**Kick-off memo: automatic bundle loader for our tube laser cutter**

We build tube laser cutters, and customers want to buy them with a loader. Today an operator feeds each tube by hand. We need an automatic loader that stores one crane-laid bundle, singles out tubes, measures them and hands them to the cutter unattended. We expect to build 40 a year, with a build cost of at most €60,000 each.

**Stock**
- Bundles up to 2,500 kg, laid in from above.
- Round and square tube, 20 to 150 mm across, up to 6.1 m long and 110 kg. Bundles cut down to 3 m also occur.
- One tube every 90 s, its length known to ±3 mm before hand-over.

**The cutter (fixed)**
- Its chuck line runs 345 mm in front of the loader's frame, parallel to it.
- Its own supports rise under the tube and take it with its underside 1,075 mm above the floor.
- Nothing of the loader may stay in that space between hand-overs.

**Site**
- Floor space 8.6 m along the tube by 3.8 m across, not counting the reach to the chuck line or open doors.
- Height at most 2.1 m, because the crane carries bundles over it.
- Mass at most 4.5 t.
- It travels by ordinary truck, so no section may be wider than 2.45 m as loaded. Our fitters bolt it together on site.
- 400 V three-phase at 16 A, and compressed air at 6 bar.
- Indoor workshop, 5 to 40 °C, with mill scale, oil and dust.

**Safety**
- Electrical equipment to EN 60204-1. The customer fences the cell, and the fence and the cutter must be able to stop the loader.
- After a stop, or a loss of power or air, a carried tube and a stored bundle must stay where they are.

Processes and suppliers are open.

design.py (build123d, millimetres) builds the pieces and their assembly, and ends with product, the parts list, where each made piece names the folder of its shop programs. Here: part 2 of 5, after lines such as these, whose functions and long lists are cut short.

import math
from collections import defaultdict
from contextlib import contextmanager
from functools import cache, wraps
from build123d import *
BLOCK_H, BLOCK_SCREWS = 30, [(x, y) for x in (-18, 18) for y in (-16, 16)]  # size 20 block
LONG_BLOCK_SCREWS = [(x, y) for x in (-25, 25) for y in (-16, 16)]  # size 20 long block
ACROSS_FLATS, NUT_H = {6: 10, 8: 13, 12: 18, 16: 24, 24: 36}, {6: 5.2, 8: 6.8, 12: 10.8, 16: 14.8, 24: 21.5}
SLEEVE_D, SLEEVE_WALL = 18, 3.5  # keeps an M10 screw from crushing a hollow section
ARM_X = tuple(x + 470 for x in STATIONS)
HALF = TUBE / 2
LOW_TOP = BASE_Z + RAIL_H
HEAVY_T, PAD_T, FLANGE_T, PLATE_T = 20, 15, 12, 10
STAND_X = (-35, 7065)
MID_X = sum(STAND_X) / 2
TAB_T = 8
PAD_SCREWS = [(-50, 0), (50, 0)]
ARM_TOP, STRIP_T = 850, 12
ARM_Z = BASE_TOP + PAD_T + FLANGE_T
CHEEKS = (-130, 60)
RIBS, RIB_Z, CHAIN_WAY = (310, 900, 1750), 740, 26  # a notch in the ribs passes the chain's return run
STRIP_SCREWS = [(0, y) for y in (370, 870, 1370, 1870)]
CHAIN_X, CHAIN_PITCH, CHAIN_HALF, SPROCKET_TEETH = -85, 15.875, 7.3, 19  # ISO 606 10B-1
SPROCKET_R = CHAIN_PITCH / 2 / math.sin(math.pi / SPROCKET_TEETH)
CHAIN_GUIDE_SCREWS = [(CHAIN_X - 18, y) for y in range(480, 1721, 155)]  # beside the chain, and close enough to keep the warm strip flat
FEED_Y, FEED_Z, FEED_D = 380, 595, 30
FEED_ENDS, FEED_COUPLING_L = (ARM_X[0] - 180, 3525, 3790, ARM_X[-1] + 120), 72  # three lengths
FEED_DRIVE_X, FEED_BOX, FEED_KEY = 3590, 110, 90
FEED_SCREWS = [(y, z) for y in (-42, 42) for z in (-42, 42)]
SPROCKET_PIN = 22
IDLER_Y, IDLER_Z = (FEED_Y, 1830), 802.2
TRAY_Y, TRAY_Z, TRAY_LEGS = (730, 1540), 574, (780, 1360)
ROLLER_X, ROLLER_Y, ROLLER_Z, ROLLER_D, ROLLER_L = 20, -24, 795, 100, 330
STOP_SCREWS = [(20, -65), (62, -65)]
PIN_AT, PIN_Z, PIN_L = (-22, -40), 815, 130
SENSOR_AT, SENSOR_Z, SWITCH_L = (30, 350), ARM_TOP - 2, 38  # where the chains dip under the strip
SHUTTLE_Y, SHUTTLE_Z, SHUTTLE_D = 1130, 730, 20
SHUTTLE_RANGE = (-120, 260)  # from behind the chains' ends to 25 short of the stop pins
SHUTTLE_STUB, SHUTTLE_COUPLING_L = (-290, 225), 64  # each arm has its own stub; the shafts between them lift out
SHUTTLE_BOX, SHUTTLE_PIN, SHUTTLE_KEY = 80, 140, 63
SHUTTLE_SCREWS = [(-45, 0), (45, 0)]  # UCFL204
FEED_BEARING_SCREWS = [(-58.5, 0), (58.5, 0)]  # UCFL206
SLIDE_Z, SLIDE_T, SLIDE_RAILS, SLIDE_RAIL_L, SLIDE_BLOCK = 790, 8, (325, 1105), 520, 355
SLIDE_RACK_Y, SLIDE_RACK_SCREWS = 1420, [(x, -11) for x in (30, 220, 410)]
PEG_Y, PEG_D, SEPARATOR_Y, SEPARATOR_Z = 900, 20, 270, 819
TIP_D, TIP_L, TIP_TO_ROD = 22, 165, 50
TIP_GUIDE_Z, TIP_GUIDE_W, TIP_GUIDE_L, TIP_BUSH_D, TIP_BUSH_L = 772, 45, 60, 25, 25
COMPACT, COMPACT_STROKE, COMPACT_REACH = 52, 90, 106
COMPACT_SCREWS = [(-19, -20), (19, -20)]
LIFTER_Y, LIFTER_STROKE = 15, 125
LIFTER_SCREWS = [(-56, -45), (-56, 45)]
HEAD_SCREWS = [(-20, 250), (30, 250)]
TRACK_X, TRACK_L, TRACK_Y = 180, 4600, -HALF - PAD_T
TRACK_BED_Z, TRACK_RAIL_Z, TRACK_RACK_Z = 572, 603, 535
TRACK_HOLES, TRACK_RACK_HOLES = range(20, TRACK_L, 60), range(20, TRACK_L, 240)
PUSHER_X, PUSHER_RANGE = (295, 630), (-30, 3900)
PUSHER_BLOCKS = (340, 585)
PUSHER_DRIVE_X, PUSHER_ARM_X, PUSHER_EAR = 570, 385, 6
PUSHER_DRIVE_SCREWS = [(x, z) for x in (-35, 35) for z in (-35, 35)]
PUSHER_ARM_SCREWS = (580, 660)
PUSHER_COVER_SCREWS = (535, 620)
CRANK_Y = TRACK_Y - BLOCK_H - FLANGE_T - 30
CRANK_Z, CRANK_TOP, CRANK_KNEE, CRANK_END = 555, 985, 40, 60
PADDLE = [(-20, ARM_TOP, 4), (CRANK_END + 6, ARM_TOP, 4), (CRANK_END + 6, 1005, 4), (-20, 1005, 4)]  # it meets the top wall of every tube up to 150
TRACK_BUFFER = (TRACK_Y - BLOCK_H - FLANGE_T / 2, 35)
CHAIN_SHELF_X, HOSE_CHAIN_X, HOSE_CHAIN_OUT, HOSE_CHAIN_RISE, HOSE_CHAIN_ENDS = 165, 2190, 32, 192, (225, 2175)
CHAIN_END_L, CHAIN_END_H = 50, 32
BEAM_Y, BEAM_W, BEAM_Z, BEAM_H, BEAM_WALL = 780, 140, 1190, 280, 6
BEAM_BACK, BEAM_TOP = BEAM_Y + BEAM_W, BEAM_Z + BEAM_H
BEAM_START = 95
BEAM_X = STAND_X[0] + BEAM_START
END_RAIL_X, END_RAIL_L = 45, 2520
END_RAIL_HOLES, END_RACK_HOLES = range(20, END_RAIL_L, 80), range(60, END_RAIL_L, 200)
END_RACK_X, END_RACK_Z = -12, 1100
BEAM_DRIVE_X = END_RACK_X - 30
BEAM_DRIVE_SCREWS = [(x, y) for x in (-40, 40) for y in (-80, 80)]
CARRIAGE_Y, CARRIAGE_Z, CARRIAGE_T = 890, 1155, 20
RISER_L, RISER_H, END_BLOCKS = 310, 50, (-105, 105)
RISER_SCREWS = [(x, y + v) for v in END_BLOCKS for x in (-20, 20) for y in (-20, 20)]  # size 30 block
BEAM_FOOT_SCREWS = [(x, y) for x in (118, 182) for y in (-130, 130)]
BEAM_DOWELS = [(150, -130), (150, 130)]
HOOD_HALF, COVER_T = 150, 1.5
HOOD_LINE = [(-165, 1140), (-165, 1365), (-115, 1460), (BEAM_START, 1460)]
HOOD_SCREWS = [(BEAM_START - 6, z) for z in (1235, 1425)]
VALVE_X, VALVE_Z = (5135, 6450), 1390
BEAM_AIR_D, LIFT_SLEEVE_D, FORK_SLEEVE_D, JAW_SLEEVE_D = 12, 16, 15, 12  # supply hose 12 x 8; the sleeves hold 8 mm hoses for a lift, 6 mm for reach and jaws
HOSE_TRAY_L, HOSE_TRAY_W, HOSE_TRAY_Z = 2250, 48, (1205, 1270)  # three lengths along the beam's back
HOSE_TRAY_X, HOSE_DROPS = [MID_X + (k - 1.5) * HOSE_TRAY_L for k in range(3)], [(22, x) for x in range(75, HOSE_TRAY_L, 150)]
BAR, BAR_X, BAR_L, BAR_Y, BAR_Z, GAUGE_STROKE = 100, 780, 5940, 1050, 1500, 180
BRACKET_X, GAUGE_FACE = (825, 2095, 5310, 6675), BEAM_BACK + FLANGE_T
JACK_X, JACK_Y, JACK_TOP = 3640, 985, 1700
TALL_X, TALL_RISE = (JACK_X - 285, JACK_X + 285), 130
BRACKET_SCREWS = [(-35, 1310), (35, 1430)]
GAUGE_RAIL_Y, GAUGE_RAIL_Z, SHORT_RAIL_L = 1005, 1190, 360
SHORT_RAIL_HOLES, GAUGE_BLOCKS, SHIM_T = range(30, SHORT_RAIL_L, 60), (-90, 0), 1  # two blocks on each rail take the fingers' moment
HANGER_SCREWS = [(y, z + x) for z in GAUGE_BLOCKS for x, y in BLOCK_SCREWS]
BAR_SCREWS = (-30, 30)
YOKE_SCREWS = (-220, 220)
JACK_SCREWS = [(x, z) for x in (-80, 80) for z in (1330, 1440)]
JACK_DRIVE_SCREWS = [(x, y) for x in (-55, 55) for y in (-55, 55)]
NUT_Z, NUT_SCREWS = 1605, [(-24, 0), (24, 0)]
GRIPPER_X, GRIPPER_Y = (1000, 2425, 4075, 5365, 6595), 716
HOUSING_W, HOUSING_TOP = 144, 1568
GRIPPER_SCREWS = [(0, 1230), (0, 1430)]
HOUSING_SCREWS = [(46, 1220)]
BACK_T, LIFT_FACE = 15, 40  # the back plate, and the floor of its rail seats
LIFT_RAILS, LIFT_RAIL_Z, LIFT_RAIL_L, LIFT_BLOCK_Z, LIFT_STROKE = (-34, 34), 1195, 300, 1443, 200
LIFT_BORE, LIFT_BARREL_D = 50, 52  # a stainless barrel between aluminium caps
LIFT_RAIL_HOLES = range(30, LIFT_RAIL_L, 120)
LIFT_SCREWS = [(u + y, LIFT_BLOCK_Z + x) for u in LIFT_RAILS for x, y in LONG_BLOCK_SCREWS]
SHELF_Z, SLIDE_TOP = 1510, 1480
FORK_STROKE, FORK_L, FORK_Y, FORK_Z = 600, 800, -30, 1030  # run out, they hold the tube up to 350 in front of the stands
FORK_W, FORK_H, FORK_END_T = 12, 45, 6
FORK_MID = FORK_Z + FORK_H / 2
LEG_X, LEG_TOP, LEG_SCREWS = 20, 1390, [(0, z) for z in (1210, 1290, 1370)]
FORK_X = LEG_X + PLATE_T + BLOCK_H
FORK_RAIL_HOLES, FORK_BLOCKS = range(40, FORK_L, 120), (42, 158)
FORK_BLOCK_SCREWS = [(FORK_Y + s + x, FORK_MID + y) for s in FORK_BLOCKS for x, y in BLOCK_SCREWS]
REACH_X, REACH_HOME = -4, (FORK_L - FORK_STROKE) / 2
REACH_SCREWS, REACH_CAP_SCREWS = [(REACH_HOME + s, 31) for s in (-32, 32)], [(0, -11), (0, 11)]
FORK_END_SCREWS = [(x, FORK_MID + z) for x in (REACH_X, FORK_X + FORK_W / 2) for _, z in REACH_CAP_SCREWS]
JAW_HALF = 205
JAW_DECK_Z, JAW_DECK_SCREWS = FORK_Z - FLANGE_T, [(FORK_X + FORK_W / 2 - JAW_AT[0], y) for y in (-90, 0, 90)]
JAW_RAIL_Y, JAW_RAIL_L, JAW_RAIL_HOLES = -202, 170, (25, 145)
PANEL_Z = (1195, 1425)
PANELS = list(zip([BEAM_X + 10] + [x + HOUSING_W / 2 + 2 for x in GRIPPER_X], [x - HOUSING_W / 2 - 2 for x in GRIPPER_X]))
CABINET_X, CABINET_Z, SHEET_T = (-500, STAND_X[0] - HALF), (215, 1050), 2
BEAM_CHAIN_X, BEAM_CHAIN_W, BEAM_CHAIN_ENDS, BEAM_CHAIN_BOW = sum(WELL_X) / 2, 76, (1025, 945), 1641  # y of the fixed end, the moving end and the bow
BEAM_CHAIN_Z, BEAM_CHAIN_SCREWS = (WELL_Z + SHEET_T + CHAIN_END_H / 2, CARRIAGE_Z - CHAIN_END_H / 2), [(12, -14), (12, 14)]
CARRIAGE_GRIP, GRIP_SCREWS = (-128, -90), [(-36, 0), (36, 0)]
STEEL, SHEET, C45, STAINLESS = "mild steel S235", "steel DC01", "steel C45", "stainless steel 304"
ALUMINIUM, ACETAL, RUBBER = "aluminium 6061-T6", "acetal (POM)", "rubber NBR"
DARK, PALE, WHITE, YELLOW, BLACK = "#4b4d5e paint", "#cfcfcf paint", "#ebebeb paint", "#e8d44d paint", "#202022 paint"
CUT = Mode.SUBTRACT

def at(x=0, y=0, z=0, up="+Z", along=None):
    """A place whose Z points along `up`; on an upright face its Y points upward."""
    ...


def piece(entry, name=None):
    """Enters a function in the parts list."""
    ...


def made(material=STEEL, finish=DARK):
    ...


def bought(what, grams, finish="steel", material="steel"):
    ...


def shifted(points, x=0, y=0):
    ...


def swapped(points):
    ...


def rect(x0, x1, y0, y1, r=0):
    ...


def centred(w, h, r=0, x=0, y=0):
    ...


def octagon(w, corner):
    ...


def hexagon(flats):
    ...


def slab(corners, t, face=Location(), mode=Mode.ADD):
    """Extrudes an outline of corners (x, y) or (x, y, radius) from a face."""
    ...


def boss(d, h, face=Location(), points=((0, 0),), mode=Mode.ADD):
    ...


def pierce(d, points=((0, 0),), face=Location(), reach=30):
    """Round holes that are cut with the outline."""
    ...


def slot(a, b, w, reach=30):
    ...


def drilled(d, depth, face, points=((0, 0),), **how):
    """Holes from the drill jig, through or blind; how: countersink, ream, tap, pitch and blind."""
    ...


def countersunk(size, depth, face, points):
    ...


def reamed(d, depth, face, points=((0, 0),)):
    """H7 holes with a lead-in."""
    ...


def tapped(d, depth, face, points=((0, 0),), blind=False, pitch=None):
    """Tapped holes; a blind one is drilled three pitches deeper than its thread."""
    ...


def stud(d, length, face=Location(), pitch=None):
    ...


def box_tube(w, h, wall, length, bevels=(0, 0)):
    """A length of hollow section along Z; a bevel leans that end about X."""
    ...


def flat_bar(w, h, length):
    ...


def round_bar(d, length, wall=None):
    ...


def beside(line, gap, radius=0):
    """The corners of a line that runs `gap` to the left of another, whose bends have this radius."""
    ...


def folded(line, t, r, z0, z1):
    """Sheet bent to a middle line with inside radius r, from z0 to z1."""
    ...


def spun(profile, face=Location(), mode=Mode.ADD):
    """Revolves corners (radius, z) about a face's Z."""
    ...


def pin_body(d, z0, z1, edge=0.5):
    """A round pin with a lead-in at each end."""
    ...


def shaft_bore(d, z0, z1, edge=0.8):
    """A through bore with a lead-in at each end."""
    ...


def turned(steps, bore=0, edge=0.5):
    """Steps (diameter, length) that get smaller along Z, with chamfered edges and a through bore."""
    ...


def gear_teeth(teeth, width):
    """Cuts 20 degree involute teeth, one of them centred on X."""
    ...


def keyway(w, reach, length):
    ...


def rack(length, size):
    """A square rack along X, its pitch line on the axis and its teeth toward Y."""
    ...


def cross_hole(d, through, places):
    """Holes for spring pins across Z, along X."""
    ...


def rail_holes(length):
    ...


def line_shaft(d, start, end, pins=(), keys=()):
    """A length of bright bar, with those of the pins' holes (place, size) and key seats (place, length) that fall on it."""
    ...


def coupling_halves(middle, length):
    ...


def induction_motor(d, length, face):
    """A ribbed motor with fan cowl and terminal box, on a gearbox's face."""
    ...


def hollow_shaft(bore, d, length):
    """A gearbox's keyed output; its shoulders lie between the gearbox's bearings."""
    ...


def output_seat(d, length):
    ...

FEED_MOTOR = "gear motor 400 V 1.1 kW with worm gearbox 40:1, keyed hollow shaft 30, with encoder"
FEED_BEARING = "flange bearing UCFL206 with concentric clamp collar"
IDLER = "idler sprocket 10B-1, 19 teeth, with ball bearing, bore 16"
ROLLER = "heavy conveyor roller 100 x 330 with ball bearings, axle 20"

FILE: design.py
@made()
def make_arm_deck():
    left, top = CHEEKS[0] + PLATE_T, at(z=PLATE_T)
    with BuildPart() as p:
        slab([(-68, RIBS[0] + PLATE_T), (CHEEKS[1], RIBS[0] + PLATE_T), (CHEEKS[1], 1900), (-68, 1900), (-68, 1765, 5), (left, 1765), (left, 445), (-68, 445, 5)], PLATE_T)
        tapped(6, PLATE_T, top, STRIP_SCREWS)
        tapped(5, PLATE_T, top, CHAIN_GUIDE_SCREWS)
        tapped(18, PLATE_T, top, [SENSOR_AT], pitch=1)
    return p.part


@made(ACETAL, "#fafafa plastic")
def make_wear_strip():
    with BuildPart() as p:
        slab(rect(-70, 70, ROLLER_Y + ROLLER_L + 1.5, 1910, 4), STRIP_T)  # it runs up to the roller, so that a tube steps 5 down onto that
        pierce(21, [SENSOR_AT])
        countersunk(6, STRIP_T, at(z=STRIP_T), STRIP_SCREWS)
    return p.part


@made(ACETAL, "#4b4d5e plastic")
def make_chain_guide():
    with BuildPart() as p:
        slab(rect(CHAIN_X - 30, CHAIN_X + 14, 450, 1760, 3), 5)
        countersunk(5, 5, at(z=5), CHAIN_GUIDE_SCREWS)
    return p.part


def sprocket_plate():
    with BuildSketch() as plate:
        Circle(SPROCKET_R + 4)
        with PolarLocations(SPROCKET_R + 0.7, SPROCKET_TEETH):
            Circle(5.9, mode=CUT)
    extrude(plate.sketch, 4.5, both=True)


@bought("sprocket 10B-1, 19 teeth, bore 30", 900, "blackened steel")
def make_drive_sprocket():
    with BuildPart() as p:
        sprocket_plate()
        boss(56, 34)
        shaft_bore(FEED_D, -4.5, 34)
        cross_hole(8, 56, [SPROCKET_PIN])
    return p.part


@bought(IDLER, 420, "blackened steel")
def make_idler_sprocket():
    with BuildPart() as p:
        sprocket_plate()
        boss(46, 12, at(z=-6))
        pierce(26)
    return p.part


@bought(IDLER, 50)
def make_idler_inner_ring():
    with BuildPart() as p:
        boss(25.9, 18, at(z=-9))
        pierce(16.1)
    return p.part


@made(STEEL, "zinc steel")
def make_idler_spacer():
    with BuildPart() as p:
        turned([(28, CHAIN_X - 9 - CHEEKS[0] - PLATE_T)], 16.5)
    return p.part


def chain_loop(out):
    """The face inside the chain's pitch line, moved outward. The chain drives both ways, so it is taut all round, and returns above its tray."""
    wheels = [Vector(FEED_Y, FEED_Z), Vector(IDLER_Y[1], IDLER_Z), Vector(IDLER_Y[0], IDLER_Z)]
    runs = []
    for a, b in zip(wheels, wheels[1:] + wheels[:1]):
        way = (b - a).normalized()
        side = Vector(way.Y, -way.X) * (SPROCKET_R + out)
        runs.append((a + side, b + side))
    with BuildSketch() as loop:
        with BuildLine():
            for (a, b), (c, _) in zip(runs, runs[1:] + runs[:1]):
                Line(a, b)
                TangentArc(b, c, tangent=(b - a).normalized())
        make_face()
    return loop.sketch


@bought("roller chain 10B-1, 216 links", 3200, "#3c3d48 steel")
def make_feed_chain():
    outside = chain_loop(CHAIN_HALF)
    links, tooth_room = outside - chain_loop(-CHAIN_HALF), chain_loop(4.1)
    with BuildPart() as p:  # links are drawn on the top run only
        extrude(links, 8, both=True)
        extrude(tooth_room, 4.8, both=True, mode=CUT)
        with Locations((sum(IDLER_Y) / 2, IDLER_Z + SPROCKET_R)), GridLocations(2 * CHAIN_PITCH, 0, 44, 1):
            Box(21, 20, 9.6, mode=CUT)
    return p.part


@made(SHEET, BLACK)
def make_chain_tray():
    with BuildPart() as p:
        folded([(-24, 32), (-24, 1.5), (24, 1.5), (24, 32)], 3, 3, 0, TRAY_Y[1] - TRAY_Y[0])
    return p.part


@made(STEEL, BLACK)
def make_tray_leg():
    with BuildPart() as p:
        box_tube(40, 40, 3, TRAY_Z - LOW_TOP + 50)
    return p.part


FEED_PINS = [(x + CHAIN_X + SPROCKET_PIN, 8) for x in ARM_X] + [(half, 8) for x in FEED_ENDS[1:3] for half in coupling_halves(x, FEED_COUPLING_L)]


@made(C45, "steel")
def make_near_feed_shaft():
    with BuildPart() as p:
        line_shaft(FEED_D, *FEED_ENDS[:2], FEED_PINS)
    return p.part


@made(C45, "steel")
def make_feed_stub():
    with BuildPart() as p:
        line_shaft(FEED_D, *FEED_ENDS[1:3], FEED_PINS, [(FEED_DRIVE_X + FEED_BOX / 2, FEED_KEY)])
    return p.part


@made(C45, "steel")
def make_far_feed_shaft():
    with BuildPart() as p:
        line_shaft(FEED_D, *FEED_ENDS[2:], FEED_PINS)
    return p.part


@made(C45, "blackened steel")
def make_feed_coupling():
    with BuildPart() as p:
        turned([(56, FEED_COUPLING_L)], FEED_D + 0.05)
        cross_hole(8, 56, coupling_halves(FEED_COUPLING_L / 2, FEED_COUPLING_L))
    return p.part


def flange_housing(screws, hole, width, height, ring):
    reach = screws[1][0] + 14
    slab([(-reach, -13, 10), (0, -width / 2 - 4, 30), (reach, -13, 10), (reach, 13, 10), (0, width / 2 + 4, 30), (-reach, 13, 10)], 12)
    boss(width - 4, height)
    pierce(ring, reach=height)
    pierce(hole, screws)


def collar_ring(bore, ring, height):
    spun([(0, 2), (ring / 2 - 0.05, 2), (ring / 2 - 0.05, height + 0.5), (ring / 2 + 3, height + 0.5), (ring / 2 + 3, height + 9), (0, height + 9)])
    shaft_bore(bore, 2, height + 9)


@bought(FEED_BEARING, 720, DARK, "cast iron")
def make_feed_bearing():
    with BuildPart() as p:
        flange_housing(FEED_BEARING_SCREWS, 16, 80, 30, 41)
    return p.part


@bought(FEED_BEARING, 180)
def make_feed_inner_ring():
    with BuildPart() as p:
        collar_ring(FEED_D, 41, 30)
    return p.part


@made()
def make_feed_mount():
    with BuildPart() as p:
        slab([(HALF - FEED_Y, -72), (65, -72, 12), (65, 62, 12), (-65, 62, 12), (HALF - FEED_Y, 22)], PLATE_T)
        slot((0, 80), (0, 0), 40)
        pierce(9, FEED_SCREWS)
    return p.part


@bought(FEED_MOTOR, 20000, BLACK, "aluminium")
def make_feed_gearmotor():
    with BuildPart() as p:
        slab(rect(-75, 85, -120, 75, 28), FEED_BOX)
        boss(90, 30, at(70, -55, FEED_BOX / 2, "+X"))
        induction_motor(150, 270, at(100, -55, FEED_BOX / 2, "+X", "-Z"))
        output_seat(45, FEED_BOX)
        tapped(8, 14, at(up="-Z"), FEED_SCREWS)
    return p.part


@bought(FEED_MOTOR, 1200)
def make_feed_output():
    with BuildPart() as p:
        hollow_shaft(FEED_D, 45, FEED_BOX)
    return p.part


@bought(ROLLER, 4200, "#45464e paint")
def make_roller():
    with BuildPart() as p:
        r, end = ROLLER_D / 2, ROLLER_L
        spun([(12.55, 0), (r - 3, 0), (r, 3), (r, end - 3), (r - 3, end), (12.55, end), (12.55, end - 20), (r - 4, end - 20), (r - 4, 20), (12.55, 20)])
    return p.part


@bought(ROLLER, 1200)
def make_roller_axle():
    with BuildPart() as p:
        pin_body(19.96, -12, ROLLER_L + 13)
        boss(25, ROLLER_L + 8, at(z=-4))
    return p.part


@made()
def make_stop_bracket():
    y = ROLLER_Y - TAB_T
    with BuildPart() as p:
        folded([(-HALF, ARM_Z + 4), (y, ARM_Z + 4), (y, 830)], TAB_T, 10, -5, 85)
        drilled(11, TAB_T, at(y=ARM_Z + TAB_T, up="+Y"), [(-v, u) for u, v in STOP_SCREWS])
        reamed(20, TAB_T, at(y + TAB_T / 2, ROLLER_Z, ROLLER_X, "+X"))
        slab([(805, 85), (830, 60), (830, 85)], 20, at(y - 10, up="+X"), CUT)
    return p.part


@made()
def make_pin_holder():
    with BuildPart() as p:
        flat_bar(30, 30, PIN_Z - ARM_Z)
        tapped(16, 28, at(z=PIN_Z - ARM_Z), blind=True)
    return p.part


@made(C45, "blackened steel")
def make_stop_pin():
    with BuildPart() as p:
        turned([(28, PIN_L)], edge=1.5)
        tapped(16, 28, at(z=PIN_L), blind=True)
    return p.part


@piece({"bought": "ROD M16x45"})
def make_pin_stud():
    with BuildPart() as p:
        boss(16, 45, at(z=-45))
    return p.part


# ---------------------------------------------------------------- rails, separator and lifters

GUIDE_20, GUIDE_30 = "profile rail guide size 20 with sealed ball blocks", "profile rail guide size 30 with sealed ball blocks"
SHUTTLE_MOTOR = "gear motor 400 V 0.37 kW with worm gearbox 20:1, keyed hollow shaft 20, with encoder"
SHUTTLE_BEARING = "flange bearing UCFL204 with concentric clamp collar"
COMPACT_CYLINDER = "compact air cylinder, bore 40, stroke 90, rod tapped M8, 6 bar, with reed switches"
LIFTER = "guided air cylinder, bore 50, stroke 125, 6 bar, with flow controls and reed switches"


def rail_section(w, h, play=0):
    """A rail's outline, with the waist that its block runs in."""
    side = [(w / 2, 0), (w / 2, 0.35 * h), (w / 2 - 2.5, 0.5 * h), (w / 2 - 2.5, 0.62 * h), (w / 2, 0.77 * h), (w / 2, h + play)]
    return shifted(side, play) + [(-y - play, z) for y, z in side[::-1]]


def profile_rail(w, h, length, holes, screw, seat):
    slab(rail_section(w, h), length, at(up="+X"))
    pierce(screw + 1, [(x, 0) for x in holes])
    boss(1.5 * screw + 2, h, at(z=seat), [(x, 0) for x in holes], CUT)


def ball_block(w, h, length, rail, screws, size):
    slab(rect(-w / 2, w / 2, 5, h), length - 24, at(12 - length / 2, up="+X"))
    slab(rect(1 - w / 2, w / 2 - 1, 5, h - 1.5), length, at(-length / 2, up="+X"))  # end caps and wipers
    slab(rail_section(*rail, 0.04), length, at(-length / 2, up="+X"), CUT)
    tapped(size, 1.5 * size, at(z=h), screws)


@bought(GUIDE_20, 300)
def make_ball_block():
    with BuildPart() as p:
        ball_block(44, BLOCK_H, 77, (20, 17.5), BLOCK_SCREWS, 5)
    return p.part


@bought(GUIDE_20, 390)
def make_long_block():
    with BuildPart() as p:
        ball_block(44, BLOCK_H, 92, (20, 17.5), LONG_BLOCK_SCREWS, 5)
    return p.part


@bought(GUIDE_20, 1150)
def make_slide_rail():
    with BuildPart() as p:
        profile_rail(20, 17.5, SLIDE_RAIL_L, rail_holes(SLIDE_RAIL_L), 5, 9)
    return p.part


@bought(GUIDE_20, 800)
def make_short_rail():
    with BuildPart() as p:
        profile_rail(20, 17.5, SHORT_RAIL_L, SHORT_RAIL_HOLES, 5, 9)
    return p.part


@bought(GUIDE_20, 660)
def make_lift_rail():
    with BuildPart() as p:
        profile_rail(20, 17.5, LIFT_RAIL_L, LIFT_RAIL_HOLES, 5, 9)
    return p.part


@bought(GUIDE_20, 1770)
def make_fork_rail():
    with BuildPart() as p:
        profile_rail(20, 17.5, FORK_L, FORK_RAIL_HOLES, 5, 9)
    return p.part


@bought(GUIDE_20, 375)
def make_jaw_rail():
    with BuildPart() as p:
        profile_rail(20, 17.5, JAW_RAIL_L, JAW_RAIL_HOLES, 5, 9)
    return p.part


@bought(GUIDE_20, 10200)
def make_track_rail():
    with BuildPart() as p:
        profile_rail(20, 17.5, TRACK_L, TRACK_HOLES, 5, 9)
    return p.part


@bought(GUIDE_30, 11300)
def make_end_rail():
    with BuildPart() as p:
        profile_rail(28, 26, END_RAIL_L, END_RAIL_HOLES, 8, 14)
    return p.part


@bought(GUIDE_30, 880)
def make_end_block():
    with BuildPart() as p:
        ball_block(60, 45, 97, (28, 26), [c[:2] for c in centred(40, 40)], 8)
    return p.part


@made()
def make_separator_slide():
    top = at(z=SLIDE_T)
    with BuildPart() as p:
        slab(rect(SEPARATOR_Y - 35, 1500, 750, 835, 6), SLIDE_T)
        for y0, y1 in ((360, 470), (490, 630), (1200, 1400)):
            slab(rect(y0, y1, 780, 818, 8), SLIDE_T, mode=CUT)
        slab(rect(PEG_Y + SHUTTLE_RANGE[0] - PEG_D / 2, PEG_Y + SHUTTLE_RANGE[1] + PEG_D / 2, SLIDE_Z - 14, SLIDE_Z + 28, 4), SLIDE_T, mode=CUT)  # its ends are the stops
        drilled(5.5, SLIDE_T, top, [s for y in SLIDE_RAILS for s in shifted(BLOCK_SCREWS, y + SLIDE_BLOCK, SLIDE_Z)])
        tapped(5, SLIDE_T, top, [(SLIDE_RACK_Y - x, SHUTTLE_Z + 20 - y) for x, y in SLIDE_RACK_SCREWS])
        countersunk(6, SLIDE_T, at(SEPARATOR_Y + TIP_TO_ROD, SEPARATOR_Z, 0, "-Z", "-X"), COMPACT_SCREWS)
    return p.part


@made()
def make_stop_peg():
    with BuildPart() as p:
        round_bar(PEG_D, 38)
    return p.part


@made(C45, "blackened steel")
def make_slide_rack():
    with BuildPart() as p:
        rack(440, 20)
        drilled(5.5, 20, at(z=20), SLIDE_RACK_SCREWS)
    return p.part


@made(C45, "blackened steel")
def make_shuttle_pinion():
    with BuildPart() as p:
        turned([(44, 20), (32, 20)], SHUTTLE_D)
        gear_teeth(20, 20)
        cross_hole(6, 32, [30])
    return p.part


@made(C45, "blackened steel")
def make_shuttle_stub():
    with BuildPart() as p:
        line_shaft(SHUTTLE_D, *SHUTTLE_STUB, [(SHUTTLE_PIN, 6)])
    return p.part


@made(C45, "blackened steel")
def make_shuttle_drive_stub():
    with BuildPart() as p:
        line_shaft(SHUTTLE_D, *SHUTTLE_STUB, [(SHUTTLE_PIN, 6)], [(CHEEKS[0] - SHUTTLE_BOX / 2, SHUTTLE_KEY)])
    return p.part


SHUTTLE_SPANS = [(a + SHUTTLE_STUB[1] + 1, b + SHUTTLE_STUB[0] - 1) for a, b in zip(ARM_X, ARM_X[1:])]


@made(C45, "blackened steel")
def make_shuttle_shaft():
    with BuildPart() as p:
        line_shaft(SHUTTLE_D, *SHUTTLE_SPANS[0])
    return p.part


@made(C45, "blackened steel")
def make_far_shuttle_shaft():
    with BuildPart() as p:
        line_shaft(SHUTTLE_D, *SHUTTLE_SPANS[-1])
    return p.part


@bought("two-piece clamp coupling, steel, bore 20, 42 x 64, 150 Nm, with its screws", 250, "blackened steel")
def make_coupling_half():
    with BuildPart() as p:  # a pair is drawn shut with the four separator tips in line
        pin_body(42, 0, SHUTTLE_COUPLING_L, 1)
        shaft_bore(SHUTTLE_D, 0, SHUTTLE_COUPLING_L)
        slab(rect(-25, 25, -25, 0.5), SHUTTLE_COUPLING_L, mode=CUT)
        boss(8, 20, at(y=7, up="+Y"), [(x, (k + 0.5) * SHUTTLE_COUPLING_L / 4) for x in (-15, 15) for k in range(4)], CUT)
    return p.part


@bought(SHUTTLE_BEARING, 380, DARK, "cast iron")
def make_shuttle_bearing():
    with BuildPart() as p:
        flange_housing(SHUTTLE_SCREWS, 12, 60, 25, 29)
    return p.part


@bought(SHUTTLE_BEARING, 90, "blackened steel")
def make_shuttle_inner_ring():
    with BuildPart() as p:
        collar_ring(SHUTTLE_D, 29, 25)
    return p.part


@bought(SHUTTLE_MOTOR, 10500, BLACK, "aluminium")
def make_shuttle_gearmotor():
    with BuildPart() as p:
        slab(rect(-62, 62, -130, 55, 18), SHUTTLE_BOX)
        boss(60, 30, at(-50, -100, 45, "-X"))
        induction_motor(110, 220, at(-80, -105, 62, "-X", "+Z"))
        output_seat(30, SHUTTLE_BOX)
        boss(11, SHUTTLE_BOX, points=SHUTTLE_SCREWS, mode=CUT)
    return p.part


@bought(SHUTTLE_MOTOR, 500, "blackened steel")
def make_shuttle_output():
    with BuildPart() as p:
        hollow_shaft(SHUTTLE_D, 30, SHUTTLE_BOX)
    return p.part


@bought(COMPACT_CYLINDER, 620, "#2c2c30 anodised aluminium", "aluminium")
def make_compact_cylinder():
    with BuildPart() as p:
        slab(octagon(COMPACT, 3), 135, at(z=-135))
        boss(40, COMPACT_STROKE + 20, at(z=-32 - COMPACT_STROKE), mode=CUT)
        pierce(16.1, reach=13)
        tapped(6, 9, at(y=COMPACT / 2, up="+Y"), COMPACT_SCREWS)
        boss(12, 12, at(z=-147), [(-12, 0), (12, 0)])  # push-in fittings
    return p.part


@bought(COMPACT_CYLINDER, 260, "#55555a steel")
def make_compact_piston():
    with BuildPart() as p:
        boss(39.9, 20, at(z=-32))
        boss(16, COMPACT_REACH + 12, at(z=-12))
        tapped(8, 15, at(z=COMPACT_REACH))
    return p.part


@made(C45, "blackened steel")
def make_separator_tip():
    with BuildPart() as p:  # it alone meets the tube, and its own guide takes the push
        round_bar(TIP_D, TIP_L)
        tapped(8, 15, at(z=TIP_L), blind=True)
    return p.part


@made()
def make_tip_guide():
    with BuildPart() as p:
        flat_bar(TIP_GUIDE_W, 40, TIP_GUIDE_L)
        reamed(TIP_BUSH_D, TIP_GUIDE_L, at((COMPACT - TIP_GUIDE_W) / 2, 0, TIP_GUIDE_L))
    return p.part


@bought("wrapped plain bush ISO 3547 22 x 25 x 25, PTFE lined", 20, "bronze")
def make_tip_bush():
    with BuildPart() as p:
        pin_body(TIP_BUSH_D, 0, TIP_BUSH_L, 0.4)
        shaft_bore(TIP_D + 0.08, 0, TIP_BUSH_L, 0.4)
    return p.part


@made(STEEL, "blackened steel")
def make_tip_yoke():
    with BuildPart() as p:
        slab(rect(-TIP_D / 2, TIP_TO_ROD + TIP_D / 2, -TIP_D / 2, TIP_D / 2, 10), TAB_T)  # flush with the tip, so that no tube hooks under it
        countersunk(8, TAB_T, at(z=TAB_T), [(0, 0), (TIP_TO_ROD, 0)])
    return p.part


@bought(LIFTER, 1300, "#d0d0d0 steel")
def make_lifter_rods():
    with BuildPart() as p:
        slab(rect(-68, 35, -58, 58, 5), 10)
        boss(16, 165, points=[(0, -40), (0, 40)])
        boss(18, 20 + LIFTER_STROKE)
        boss(49.9, 15, at(z=20 + LIFTER_STROKE))
        pierce(9, LIFTER_SCREWS)
    return p.part


@bought(LIFTER, 2600, "#5a5c6c anodised aluminium", "aluminium")
def make_lifter_body():
    low = 10 + LIFTER_STROKE
    with BuildPart() as p:
        slab(centred(84, 112, 4), 160, at(z=low))
        boss(50, LIFTER_STROKE + 15, at(z=low + 10), mode=CUT)
        boss(18.1, 10, at(z=low), mode=CUT)
        boss(16.1, 157, at(z=low), [(0, -40), (0, 40)], CUT)
        tapped(8, 16, at(42, up="+X"), HEAD_SCREWS)
        boss(12, 12, at(0, 56, low + 40, "+Y"), [(-12, 0), (12, 0)])  # push-in fittings
    return p.part


@made()
def make_lifter_pad():
    with BuildPart() as p:
        slab(rect(-85, 45, -72, 62, 5), FLANGE_T)
        tapped(8, FLANGE_T, at(z=FLANGE_T), LIFTER_SCREWS)
    return p.part


@made(ACETAL, "#dedede plastic")
def make_lifter_head():
    with BuildPart() as p:
        seat = [(116, 325), (111, 320, 6), (-43, 320, 6), (-48, 325)]  # its lips keep round tube from rolling off
        slab([(-45, 220, 6), (70, 220, 6), (70, 280, 12), (185, 280, 4), (185, 318, 4), (125, 325), *seat, (-55, 325), (-85, 318, 4), (-85, 280, 4), (-45, 280, 12)], 25)
        drilled(12.2, 25, at(z=25), HEAD_SCREWS)
    return p.part


@bought("compression limiter for M8, 12 x 25", 11, "zinc steel")
def make_head_limiter():
    with BuildPart() as p:
        pin_body(12, 0, 25, 0.3)
        pierce(8.5)
    return p.part


@bought("valve terminal, 8 x 5/2, 24 V, fieldbus, with inputs", 1900, "#dcdcdc plastic", "aluminium")
def make_valve_block():
    with BuildPart() as p:
        slab(rect(-50, 50, -70, 150, 6), 100)
        boss(6.6, 100, points=swapped(PAD_SCREWS), mode=CUT)
        boss(14, 12, at(y=-70, up="-Y"), [(x, z) for x in VALVE_PORTS for z in (14, 34, 54)])  # push-in fittings, over the open tray
        for d, z in ((14, 14), (BEAM_AIR_D + 8, 34)):  # bus and air, in and on
            boss(d, 124, at(-62, -VALVE_INLET, z, "+X"))
    return p.part


@bought("valve terminal, 4 x 5/2, 24 V, fieldbus, with inputs", 1200, "#38383c plastic", "aluminium")
def make_base_valves():
    with BuildPart() as p:
        slab(centred(130, 120, 4), 20)
        for y in (-45, -15, 15, 45):
            slab(centred(76, 26, 2, y=y), 50)
        pierce(11, PAD_SCREWS)
    return p.part


@bought("air service unit G1/2: shut-off, filter, regulator 6 bar, dump valve 24 V", 1400, "#38383c plastic", "aluminium")
def make_air_unit():
    with BuildPart() as p:
        slab(centred(130, 44, 4), 20)
        slab(centred(70, 70, 6), 90)
        spun([(0, -175), (6, -175), (6, -160), (22, -160), (31, -145), (31, 50), (22, 55), (22, 100), (0, 100)], at(z=55, up="+Y"))  # drain, bowl and knob
        boss(40, 106)  # gauge
        boss(12, 14, at(35, -20, 55, "+X"))  # the dump valve's plug
        pierce(11, PAD_SCREWS)
    return p.part


# ---------------------------------------------------------------- measuring pusher

PUSHER_MOTOR = "servo motor 750 W, 80 flange, absolute encoder, with right-angle planetary gearbox 10:1"


@made()
def make_track_bed():
    with BuildPart() as p:
        flat_bar(PAD_T, 100, TRACK_L)  # bright bar, and a film of epoxy chocking under the rail, in place of a milled seat
        for size, z, holes in ((5, TRACK_RAIL_Z, TRACK_HOLES), (6, TRACK_RACK_Z + 12, TRACK_RACK_HOLES)):
            tapped(size, PAD_T, at(-PAD_T / 2, z - TRACK_BED_Z, up="-X"), [(0, x) for x in holes])
    return p.part


def long_rack(length, holes):
    rack(length, 24)
    with Locations(*[(x, -12, 24) for x in holes]):
        CounterBoreHole(3.3, 5.5, 8, 24)


@bought("hardened rack module 2, 24 x 24, 4600 long", 18500)
def make_track_rack():
    with BuildPart() as p:
        long_rack(TRACK_L, [TRACK_L - x for x in TRACK_RACK_HOLES])
    return p.part


@made()
def make_track_stop():
    with BuildPart() as p:
        slab([(-158, 0), (-20, 0), (-90, 60, 8), (-158, 60, 8)], HEAVY_T)
        tapped(8, HEAVY_T, at(*TRACK_BUFFER, HEAVY_T))
    return p.part


@made()
def make_pusher_plate():
    (x0, x1), ear, top = PUSHER_X, PUSHER_EAR, at(z=FLANGE_T)
    drive = (PUSHER_DRIVE_X, TRACK_RACK_Z - 20)
    with BuildPart() as p:
        slab([(x0, 462), (x1, 462), (x1, 645), (x1 + ear, 645), (x1 + ear, 685), (x0 - ear, 685), (x0 - ear, 645), (x0, 645)], FLANGE_T)
        pierce(70.3, [drive])
        countersunk(5, FLANGE_T, top, [s for x in PUSHER_BLOCKS for s in shifted(BLOCK_SCREWS, x, TRACK_RAIL_Z)])
        countersunk(6, FLANGE_T, at(*drive, 0, "-Z"), PUSHER_DRIVE_SCREWS)
        tapped(10, FLANGE_T, top, [(PUSHER_ARM_X, z) for z in PUSHER_ARM_SCREWS])
        for x, side in ((x0, "-X"), (x1, "+X")):
            tapped(5, 11, at(x, 0, FLANGE_T / 2, side, "+Y"), [(z, 0) for z in PUSHER_COVER_SCREWS], blind=True)
    return p.part


def servo_motor(w, length, face):
    """A square servo with its encoder cap and plug."""
    slab(centred(w, w, 6), 14, face)
    slab(octagon(w, w / 7), length - 25, face)
    boss(0.75 * w, length, face)
    slab(rect(-13, 13, 0, w / 2 + 14, 3), 26, face * Pos(Z=length - 60))


def keyed_shaft(d, length, key, key_reach, key_length):
    """A gearbox's output along -Z, with its DIN 6885 key."""
    boss(d + 9.9, 20)
    pin_body(d, -length, 1)
    slab(rect(0, key_reach, -key / 2, key / 2), key_length, at(z=2 - length))


@bought(PUSHER_MOTOR, 6800, BLACK, "aluminium")
def make_pusher_servo():
    with BuildPart() as p:
        slab(centred(90, 90, 8), 16)
        boss(70, 3, at(z=-3))
        boss(80, 62)
        slab(centred(84, 84, 6), 84, at(z=62))
        servo_motor(80, 165, at(-42, 0, 104, "-X", "+Y"))
        boss(26, 24, at(z=-3), mode=CUT)
        tapped(6, 12, at(up="-Z"), PUSHER_DRIVE_SCREWS)
    return p.part


@bought(PUSHER_MOTOR, 200)
def make_pusher_output():
    with BuildPart() as p:
        keyed_shaft(16, 40, 5, 10, 30)
    return p.part


@made(C45, "blackened steel")
def make_pusher_pinion():
    with BuildPart() as p:
        turned([(44, 22), (32, 14)], 16)
        gear_teeth(20, 22)
        keyway(5, 10.3, 36)  # DIN 6885
        tapped(5, 9, at(0, 16, 29, "+Y"))
    return p.part


@made(STEEL, PALE)
def make_crank_post():
    with BuildPart() as p:
        box_tube(80, 60, 4, CRANK_TOP - CRANK_KNEE - CRANK_Z, (0, -22.5))
        drilled(SLEEVE_D, 60, at(0, -30, -CRANK_Z, "-Y"), [(0, z) for z in PUSHER_ARM_SCREWS])
    return p.part


@made(STEEL, PALE)
def make_crank_sleeve():
    with BuildPart() as p:
        round_bar(SLEEVE_D, 60, SLEEVE_WALL)
    return p.part


@made(STEEL, PALE)
def make_crank_knee():
    with BuildPart() as p:
        box_tube(80, 60, 4, CRANK_KNEE * math.sqrt(2), (22.5, -22.5))
    return p.part


@made(STEEL, PALE)
def make_crank_reach():
    with BuildPart() as p:
        box_tube(80, 60, 4, CRANK_END - CRANK_Y - CRANK_KNEE, (22.5, 0))
    return p.part

@made(STEEL, PALE)
def make_crank_cap():
    with BuildPart() as p:
        slab([(-40, 875, 5), (40, ARM_TOP + 2), (40, CRANK_TOP + 30, 8), (-40, CRANK_TOP + 30, 8)], 6)
    return p.part


@made(STEEL, PALE)
def make_paddle():
    with BuildPart() as p:
        slab(PADDLE, PLATE_T)
    return p.part


@made(RUBBER, "#bdbdbd rubber")
def make_paddle_pad():
    with BuildPart() as p:
        slab(PADDLE, 10)
    return p.part


@made(SHEET, PALE)
def make_pusher_cover():
    x0, x1, back = PUSHER_X[0] - COVER_T / 2, PUSHER_X[1] + COVER_T / 2, TRACK_Y - BLOCK_H
    with BuildPart() as p:
        folded([(x0, back + 2), (x0, -288), (x1, -288), (x1, back + 2)], COVER_T, 1.5, 458, 670)
        slab(rect(x0 - 5, x1 + 5, back - 15, 0), 40, at(z=640), CUT)
        slab(rect(x0 - 5, x0 + 5, -225, 0), 64, at(z=458), CUT)  # for the drag chain
        pierce(5.5, [(back - FLANGE_T / 2, z) for z in PUSHER_COVER_SCREWS], at(up="+X"), 700)
    return p.part


@bought("polyamide cable chain 40 x 30, radius 95, with end brackets", 2600, "#38383c plastic", "plastic")
def make_hose_chain():
    with BuildPart() as p:
        for t, w, mode in ((30, 40, Mode.ADD), (22, 32, CUT)):
            line = [(190, 15), (-95, 15), (-95, 207), (2030, 207)]
            slab(beside(line, -t / 2, 95) + beside(line, t / 2, 95)[::-1], w, at(z=-w / 2), mode)
        with Locations((1010, 220)), GridLocations(80, 0, 25, 1):
            Box(45, 10, 30, mode=CUT)
        slab(rect(190, 245, 0, 4), 40, at(z=-20))
        slab(rect(2030, 2200, HOSE_CHAIN_RISE, HOSE_CHAIN_RISE + 4), 40, at(z=-20))
        pierce(6.6, [(-x, 0) for x in HOSE_CHAIN_ENDS], at(up="+Y"), 200)
    return p.part


def chain_end(w, size, screws):
    """The end link of an energy chain that runs along Y; the links between two ends bend, and are among the cables."""
    slab(centred(w, CHAIN_END_L), CHAIN_END_H)
    slab(centred(w - 10, CHAIN_END_L), CHAIN_END_H, at(z=4), CUT)
    countersunk(size, 4, at(z=4), screws)


@bought("polyamide energy chain 40 x 32, radius 120, 2.5 m: end link", 40, "#38383c plastic", "plastic")
def make_pusher_chain_end():
    with BuildPart() as p:
        chain_end(40, 6, [(0, 0)])
    return p.part


@made()
def make_chain_lug():
    with BuildPart() as p:
        slab([(-30, 0), (-30, -55, 6), (30, -55, 6), (30, 0)], TAB_T)
        tapped(6, TAB_T, at(0, -HOSE_CHAIN_OUT, TAB_T))
    return p.part


# ---------------------------------------------------------------- travelling beam

BEAM_MOTOR = "servo motor 1 kW, 130 flange, brake, absolute encoder, with planetary gearbox 15:1"
BEAM_MID = (BEAM_Y + BEAM_W / 2, BEAM_Z + BEAM_H / 2)
VALVE_PORTS, VALVE_INLET = (-38, -19, 0, 19, 38), 35
JACK_LEAD_X = JACK_X + 165


def hose_drop(x):
    """The hole in the hose tray's floor that is nearest to a fork."""
    return min(((start + along, BEAM_BACK + out) for start in HOSE_TRAY_X for out, along in HOSE_DROPS), key=lambda spot: abs(spot[0] - x))


def panel_screws(x0, x1):
    return [(x, z) for x in (x0 + 40, x1 - 40) for z in (PANEL_Z[0] + 25, PANEL_Z[1] - 25)]


def beam_half(start):
    """Half of the beam, with the holes that fall on it."""
    length = MID_X - BEAM_X
    screws = [(x - start, z - BEAM_MID[1]) for panel in PANELS for x, z in panel_screws(*panel) if start < x < start + length]
    box_tube(BEAM_W, BEAM_H, BEAM_WALL, length)  # two lengths, butt welded
    tapped(5, BEAM_WALL, at(-BEAM_W / 2, up="-X", along="+Z"), screws)


@made()
def make_near_beam():
    with BuildPart() as p:
        beam_half(BEAM_X)
    return p.part


@made()
def make_far_beam():
    with BuildPart() as p:
        beam_half(MID_X)
        tapped(6, BEAM_WALL, at(BEAM_W / 2, VALVE_Z - BEAM_MID[1], -MID_X, "+X"), [s for x in VALVE_X for s in shifted(PAD_SCREWS, 0, x)])
    return p.part


@made(SHEET)
def make_hose_tray():
    floor, lip = HOSE_TRAY_Z[0] + SHEET_T / 2, HOSE_TRAY_W - SHEET_T / 2
    with BuildPart() as p:
        folded([(0, floor), (lip, floor), (lip, HOSE_TRAY_Z[1])], SHEET_T, 2, 0, HOSE_TRAY_L)  # cables and hoses are laid in from above
        pierce(24, HOSE_DROPS, at(y=floor, up="-Y"), 5)
    return p.part


@bought("rubber grommet for a 24 hole in 2 sheet", 3, "black rubber", "rubber")
def make_grommet():
    with BuildPart() as p:
        spun([(8, 2), (15, 2), (15, 0), (12, 0), (12, -SHEET_T), (13, -SHEET_T), (11.5, -SHEET_T - 3), (8, -SHEET_T - 3)])
    return p.part


@bought("polyamide energy chain 76 x 24, radius 75, 1.35 m: end link", 60, "#38383c plastic", "plastic")
def make_beam_chain_end():
    with BuildPart() as p:
        chain_end(BEAM_CHAIN_W, 5, BEAM_CHAIN_SCREWS)
    return p.part


@made()
def make_beam_foot():
    with BuildPart() as p:
        slab(rect(BEAM_START - FLANGE_T, 205, -HOOD_HALF, HOOD_HALF, 4), PAD_T)
        for x, y in BEAM_FOOT_SCREWS:  # slots take up the span between the rails; the dowel holes are reamed once it is set
            slot((x - 3, y), (x + 3, y), 13)
        reamed(12, PAD_T, at(z=PAD_T), BEAM_DOWELS)
    return p.part


@made()
def make_beam_end():
    back = BEAM_BACK - CARRIAGE_Y
    with BuildPart() as p:
        slab(rect(-HOOD_HALF, HOOD_HALF, BEAM_Z, 1457), FLANGE_T)
        slab(rect(back + 10, back + 65, *HOSE_TRAY_Z, 8), FLANGE_T, mode=CUT)  # cable way
        for y, side in ((-HOOD_HALF, "-X"), (HOOD_HALF, "+X")):
            tapped(5, 11, at(y, 0, FLANGE_T / 2, side, "+Y"), [(z, 0) for _, z in HOOD_SCREWS], blind=True)
    return p.part


def beam_panel(x0, x1):
    slab(rect(0, x1 - x0, *PANEL_Z, 2), COVER_T)
    pierce(5.5, shifted(panel_screws(x0, x1), -x0))


@made(SHEET, PALE)
def make_first_panel():
    with BuildPart() as p:
        beam_panel(*PANELS[0])
    return p.part


@made(SHEET, PALE)
def make_second_panel():
    with BuildPart() as p:
        beam_panel(*PANELS[1])
    return p.part


@made(SHEET, PALE)
def make_third_panel():
    with BuildPart() as p:
        beam_panel(*PANELS[2])
    return p.part


@made(SHEET, PALE)
def make_fourth_panel():
    with BuildPart() as p:
        beam_panel(*PANELS[3])
    return p.part


@made(SHEET, PALE)
def make_fifth_panel():
    with BuildPart() as p:
        beam_panel(*PANELS[4])
    return p.part


@bought("hardened rack module 2, 24 x 24, 2520 long", 10100)
def make_end_rack():
    with BuildPart() as p:
        long_rack(END_RAIL_L, END_RACK_HOLES)
    return p.part


@made(STEEL, "blackened steel")
def make_riser():
    with BuildPart() as p:
        flat_bar(60, RISER_H, RISER_L)
        drilled(9, RISER_H, at(0, RISER_H / 2, RISER_L / 2, "+Y"), RISER_SCREWS)
    return p.part


@made(STEEL, "zinc steel")
def make_carriage_plate():
    with BuildPart() as p:
        slab(rect(-160, 205, -170, 170, 8), CARRIAGE_T)
        pierce(110.4, [(BEAM_DRIVE_X, 0)])
        slab(centred(24, 55, 8, *CARRIAGE_GRIP), CARRIAGE_T, mode=CUT)  # cable way
        tapped(4, 8, at(*CARRIAGE_GRIP, CARRIAGE_T), swapped(GRIP_SCREWS), blind=True)
        tapped(5, 9, at(BEAM_CHAIN_X - STAND_X[0], BEAM_CHAIN_ENDS[1] - CARRIAGE_Y, 0, "-Z"), BEAM_CHAIN_SCREWS, blind=True)
        drilled(11, CARRIAGE_T, at(END_RAIL_X, 0, CARRIAGE_T), RISER_SCREWS)  # the plate shifts 1.5 each way, to set the pinion's mesh
        tapped(8, CARRIAGE_T, at(BEAM_DRIVE_X, 0, CARRIAGE_T), BEAM_DRIVE_SCREWS)
        tapped(12, CARRIAGE_T, at(z=CARRIAGE_T), BEAM_FOOT_SCREWS)
        reamed(12, CARRIAGE_T, at(z=CARRIAGE_T), BEAM_DOWELS)
    return p.part


@bought(BEAM_MOTOR, 15500, BLACK, "aluminium")
def make_beam_servo():
    with BuildPart() as p:
        slab(centred(115, 185, 10), 14)
        boss(110, 4, at(z=-4))
        boss(112, 105)
        servo_motor(130, 170, at(z=105, along="-Y"))
        boss(35, 25, at(z=-4), mode=CUT)
        pierce(9, BEAM_DRIVE_SCREWS)
    return p.part


@bought(BEAM_MOTOR, 500)
def make_beam_output():
    with BuildPart() as p:
        keyed_shaft(25, CARRIAGE_Z + CARRIAGE_T - END_RACK_Z, 8, 15.5, 45)
    return p.part


@made(C45, "blackened steel")
def make_beam_pinion():
    with BuildPart() as p:
        turned([(64, 25), (45, 25)], 25)
        gear_teeth(30, 25)
        keyway(8, 15.8, 50)  # DIN 6885
        tapped(8, 11, at(0, 22.5, 38, "+Y"))
    return p.part


@made(SHEET, YELLOW)
def make_drive_hood():
    with BuildPart() as p:
        folded(HOOD_LINE, COVER_T, 1.5, -HOOD_HALF, HOOD_HALF)
        slab(rect(-170, -160, 1130, 1200), HOOD_HALF + 55, at(z=-HOOD_HALF), CUT)  # leaves a way for the beam's energy chain
    return p.part


@made(SHEET, YELLOW)
def make_hood_side():
    rim = beside(HOOD_LINE, COVER_T / 2, 1.5 + COVER_T / 2)
    with BuildPart() as p:
        slab([(rim[0][0], 1200), *rim[1:], (BEAM_START, 1200)], COVER_T)
        pierce(5.5, HOOD_SCREWS)
    return p.part


# ---------------------------------------------------------------- layer gauge

JACK = "servo screw jack 750 W: brake servo, right-angle gearbox 10:1, lead screw Tr24 x 5 with bronze nut"


@made()
def make_bracket_pad():
    with BuildPart() as p:
        slab(rect(-55, 55, 1285, 1450, 6), FLANGE_T)
        tapped(10, FLANGE_T, at(z=FLANGE_T), BRACKET_SCREWS)
    return p.part


@made()
def make_jack_pad():
    with BuildPart() as p:
        slab(rect(-105, 105, 1300, 1456, 6), FLANGE_T)
        tapped(10, FLANGE_T, at(z=FLANGE_T), JACK_SCREWS)
    return p.part


def bracket_plate(t):
    slab(rect(-55, 55, 1280, 1455, 6), t)
    pierce(11, BRACKET_SCREWS)


@made(STEEL, PALE)
def make_bracket_foot():
    with BuildPart() as p:
        bracket_plate(PLATE_T)
    return p.part


@made(STAINLESS, "stainless steel")
def make_bracket_shim():
    with BuildPart() as p:
        bracket_plate(SHIM_T)  # picked by thickness, to bring the six rails into one plane
    return p.part


def rail_bracket(rise):
    """The rail's seat and the foot's back are milled parallel after welding."""
    front, low, top = GAUGE_FACE + SHIM_T + PLATE_T, GAUGE_RAIL_Z - 5, GAUGE_RAIL_Z + SHORT_RAIL_L + 10 + rise
    tail = [(GAUGE_RAIL_Y, 1290)] if rise else [(GAUGE_RAIL_Y - 30, 1290, 12), (GAUGE_RAIL_Y - 30, low), (GAUGE_RAIL_Y, low)]
    slab([(front, 1290), *tail, (GAUGE_RAIL_Y, top), (GAUGE_RAIL_Y - 35, top, 12), (front, 1450)], 25)
    tapped(5, 10, at(GAUGE_RAIL_Y, GAUGE_RAIL_Z + rise, 12.5, "+X"), [(z, 0) for z in SHORT_RAIL_HOLES], blind=True)


@made(STEEL, PALE)
def make_rail_bracket():
    with BuildPart() as p:
        rail_bracket(0)
    return p.part


@made(STEEL, PALE)
def make_tall_bracket():
    with BuildPart() as p:
        rail_bracket(TALL_RISE)
    return p.part


@made()
def make_bar_hanger():
    with BuildPart() as p:
        slab(rect(-35, 35, GAUGE_BLOCKS[0] - 35, BAR / 2, 5), PAD_T)
        countersunk(5, PAD_T, at(z=PAD_T), HANGER_SCREWS)
        tapped(10, PAD_T, at(z=PAD_T), [(0, z) for z in BAR_SCREWS])
    return p.part


@made(STEEL, PALE)
def make_bar_yoke():
    tongue = JACK_TOP - FLANGE_T - BAR_Z  # the upper stop
    with BuildPart() as p:
        slab([(-330, 10, 6), (-260, 10), (-260, -50, 6), (260, -50, 6), (260, 10), (330, 10, 6), (330, 165, 6), (40, 165), (40, tongue), (-40, tongue), (-40, 165), (-330, 165, 6)], PAD_T)
        countersunk(5, PAD_T, at(z=PAD_T), [s for x in TALL_X for s in shifted(HANGER_SCREWS, x - JACK_X, TALL_RISE)])
        tapped(10, PAD_T, at(z=PAD_T), [(x, z) for x in YOKE_SCREWS for z in BAR_SCREWS])
    return p.part


@made(STEEL, PALE)
def make_nut_shelf():
    with BuildPart() as p:
        slab([(-45, -35, 8), (45, -35, 8), (45, BAR_Y - PAD_T - JACK_Y), (-45, BAR_Y - PAD_T - JACK_Y)], PAD_T)
        pierce(32.5)
        drilled(6.6, PAD_T, at(z=PAD_T), NUT_SCREWS)
    return p.part


BAR_BOLTS = [(x, z) for x in (*BRACKET_X, *(JACK_X + x for x in YOKE_SCREWS)) for z in BAR_SCREWS]


@made()
def make_gauge_bar():
    with BuildPart() as p:
        box_tube(BAR, BAR, 4, BAR_L)
        drilled(SLEEVE_D, BAR, at(BAR / 2, 0, -BAR_X, "+X"), swapped(BAR_BOLTS))
    return p.part


@made()
def make_bar_sleeve():
    with BuildPart() as p:
        round_bar(SLEEVE_D, BAR, SLEEVE_WALL)
    return p.part


@made(STEEL, PALE)
def make_bar_cap():
    with BuildPart() as p:
        slab(centred(BAR - 4, BAR - 4, 8), 3)
    return p.part


@made()
def make_gauge_finger():
    sole, top = ARM_TOP + 7 + 200, BAR_Z - BAR / 2
    with BuildPart() as p:
        slab([(-60, sole, 10), (35, sole, 3), (35, top), (-35, top), (-35, sole + 60, 20)], FLANGE_T)  # its nose is upright, so that no tube wedges under it
    return p.part


@made(STEEL, PALE)
def make_jack_web():
    with BuildPart() as p:
        slab(rect(-110, 110, 1300, JACK_TOP - FLANGE_T), PLATE_T)
        slab(centred(100, 50, 8, y=JACK_TOP - 52), PLATE_T, mode=CUT)  # the lead screw is greased through it
        pierce(11, JACK_SCREWS)
    return p.part


@made(STEEL, PALE)
def make_jack_cheek():
    top = JACK_TOP - FLANGE_T
    with BuildPart() as p:
        slab([(860, BEAM_TOP + 2), (GAUGE_FACE, BEAM_TOP + 2), (GAUGE_FACE, 1300), (955, 1300), (1028, 1600), (1028, top), (908, top)], PLATE_T)
    return p.part


@made(STEEL, PALE)
def make_jack_top():
    with BuildPart() as p:
        slab(rect(-125, 125, -80, 75, 5), FLANGE_T)
        pierce(70.3)
        tapped(8, FLANGE_T, at(z=FLANGE_T), JACK_DRIVE_SCREWS)
    return p.part


@made(STEEL, PALE)
def make_jack_stop():
    with BuildPart() as p:
        slab([(-40, GAUGE_FACE + PLATE_T - JACK_Y), (40, GAUGE_FACE + PLATE_T - JACK_Y), (40, 32, 10), (-40, 32, 10)], PAD_T)
        pierce(25)
    return p.part


@bought(JACK, 8200, BLACK, "aluminium")
def make_jack_servo():
    with BuildPart() as p:
        slab(centred(128, 128, 9), PLATE_T)
        boss(70, 3, at(z=-3))
        slab(octagon(90, 10), 75)
        slab(rect(-47, 47, -55, 75, 6), 100, at(z=75))
        boss(84, 60, at(0, -55, 128, "-Y"))
        slab(centred(90, 90, 6), 30, at(0, -115, 128, "-Y"))
        servo_motor(80, 240, at(0, -145, 128, "-Y", "-Z"))
        boss(34, 24, at(z=-3), mode=CUT)
        pierce(9, JACK_DRIVE_SCREWS, reach=FLANGE_T)
    return p.part


@bought(JACK, 1200)
def make_jack_spindle():
    with BuildPart() as p:
        boss(33.9, 20)
        boss(24, 330, at(z=-330))
    return p.part


@bought(JACK, 380, "bronze", "bronze")
def make_jack_nut():
    with BuildPart() as p:
        boss(62, 12)
        boss(32, 35, at(z=-35))
        pierce(24.1, reach=40)
        tapped(6, 12, at(up="-Z"), NUT_SCREWS)
    return p.part


# ---------------------------------------------------------------- grippers

LIFT_CYLINDER = "round air cylinder, bore 50, stroke 200, nose M30 x 2, rod M12 x 1.25, 6 bar, cushioned, with flow controls, spring-applied rod lock and reed switches"
REACH_CYLINDER = "rodless air cylinder, bore 25, stroke 600, 6 bar, cushioned, with reed switches"
JAW_CYLINDER = "flat air cylinder, oval piston equal to bore 50, stroke 90, 6 bar, with pilot check valve and reed switches"
BACK_HALF, BACK_Y = HOUSING_W / 2 - COVER_T, BEAM_Y - GRIPPER_Y - FLANGE_T
LIFT_SEAT_W, LIFT_SEAT_END, LIFT_SEAT_R = 21, LIFT_RAIL_Z + LIFT_RAIL_L + 7, 6.5
LID_LINE = [(-36, HOUSING_TOP), (80, HOUSING_TOP), (140, 1500), (140, BEAM_TOP + 3)]


@made()
def make_gripper_pad():
    with BuildPart() as p:
        slab(rect(-60, 60, BEAM_Z + 18, BEAM_TOP - 18, 5), FLANGE_T)
        tapped(10, FLANGE_T, at(z=FLANGE_T), GRIPPER_SCREWS)
    return p.part


@made()
def make_gripper_back():
    floor = BACK_Y - LIFT_FACE
    with BuildPart() as p:
        slab(rect(-BACK_HALF, BACK_HALF, BEAM_Z, SHELF_Z), BACK_T)
        for x in LIFT_RAILS:  # both rail seats are milled in one set-up after welding
            slab(rect(x - LIFT_SEAT_W / 2, x + LIFT_SEAT_W / 2, BEAM_Z - 20, LIFT_SEAT_END, LIFT_SEAT_R), BACK_T, at(z=floor), CUT)
        drilled(11, BACK_T, at(z=BACK_T), GRIPPER_SCREWS)
        tapped(5, floor, at(z=floor), [(x, LIFT_RAIL_Z + z) for x in LIFT_RAILS for z in LIFT_RAIL_HOLES])
        for x, side in ((-BACK_HALF, "-X"), (BACK_HALF, "+X")):
            for y, z in HOUSING_SCREWS:
                tapped(5, 11, at(x, z, BACK_Y - y, side), blind=True)
    return p.part


@made()
def make_cylinder_shelf():
    with BuildPart() as p:
        slab([(-40, -28), (40, -28), (62, -6), (62, 58), (-62, 58), (-62, -6)], PAD_T)
        pierce(31)  # the cylinder finds the slide's line before its nut is drawn up
    return p.part


@bought(LIFT_CYLINDER, 1350, "#b4b4b4 aluminium", "aluminium")
def make_lift_cylinder():
    with BuildPart() as p:
        spun([(0, 0), (27, 0), (27, 34), (LIFT_BARREL_D / 2, 36), (LIFT_BARREL_D / 2, 292), (31, 300), (31, 316), (28, 319), (0, 319)])
        stud(30, 26, pitch=2)
        boss(LIFT_SLEEVE_D, 36, at(z=18, up="+Y"))  # twin push-in fitting
        boss(LIFT_BORE, LIFT_STROKE + 25, at(z=65), mode=CUT)
        pierce(16.1, reach=66)
    return p.part


@bought(LIFT_CYLINDER, 650, "chrome")
def make_lift_piston():
    end = SLIDE_TOP + 8 - SHELF_Z - PAD_T
    with BuildPart() as p:
        boss(LIFT_BORE - 0.1, 25, at(z=65 + LIFT_STROKE))
        boss(16, 65 + LIFT_STROKE - end, at(z=end))
        stud(12, 24, at(z=end), 1.25)  # ISO 4395
    return p.part


@bought("cylinder mounting nut M30 x 2", 50, "zinc steel")
def make_nose_nut():
    with BuildPart() as p:
        slab(hexagon(41), 9)
        tapped(30, 9, at(z=9), pitch=2)
    return p.part


@piece({"bought": "ISO4035 M12x1.25"})
def make_rod_nut():
    with BuildPart() as p:
        slab(hexagon(ACROSS_FLATS[12]), 6)
        pierce(12)
    return p.part


@made(ALUMINIUM, "aluminium")
def make_lift_slide():
    with BuildPart() as p:
        slab([(-58, BEAM_Z, 3), (LEG_X, BEAM_Z), (LEG_X, LEG_TOP + 8, 5), (58, LEG_TOP + 8, 3), (58, SLIDE_TOP, 3), (-58, SLIDE_TOP, 3)], 20)
        drilled(5.5, 20, at(z=20), LIFT_SCREWS)
        tapped(12, 22, at(0, SLIDE_TOP, 10, "+Y"), blind=True, pitch=1.25)
        tapped(8, 18, at(LEG_X, 0, 10, "+X"), swapped(LEG_SCREWS), blind=True)
    return p.part


@made()
def make_fork_leg():
    top, low, high = at(z=PLATE_T), FORK_Z - 4, FORK_Z + 65
    with BuildPart() as p:
        slab([(-18, low, 4), (160, low, 4), (160, high - 16, 6), (115, high, 10), (70, high, 20), (20, high + 50, 20), (20, LEG_TOP, 4), (-30, LEG_TOP, 4), (-30, high + 25, 20), (-18, high - 12, 20)], PLATE_T)
        countersunk(8, PLATE_T, top, LEG_SCREWS)
        countersunk(5, PLATE_T, at(up="-Z", along="+Y"), swapped(FORK_BLOCK_SCREWS))
        tapped(5, PLATE_T, top, shifted(REACH_SCREWS, FORK_Y, FORK_MID))
    return p.part


@made(C45, "blackened steel")
def make_fork_bar():
    with BuildPart() as p:  # bright flat bar; the tube's weight lies on its top edge
        flat_bar(FORK_W, FORK_H, FORK_L)
        tapped(5, FORK_W, at(FORK_W / 2, up="+X"), [(0, s) for s in FORK_RAIL_HOLES])
        tapped(6, 10, at(0, -FORK_H / 2, JAW_HALF, "-Y"), [(0, y) for _, y in JAW_DECK_SCREWS], blind=True)
        for end in (at(up="-Z"), at(z=FORK_L)):
            tapped(5, 12, end, REACH_CAP_SCREWS, blind=True)
    return p.part


@made()
def make_fork_end():
    with BuildPart() as p:
        slab(rect(REACH_X - 18, FORK_X + FORK_W + 4, FORK_Z, FORK_Z + FORK_H, 4), FORK_END_T)
        pierce(5.5, FORK_END_SCREWS)
    return p.part
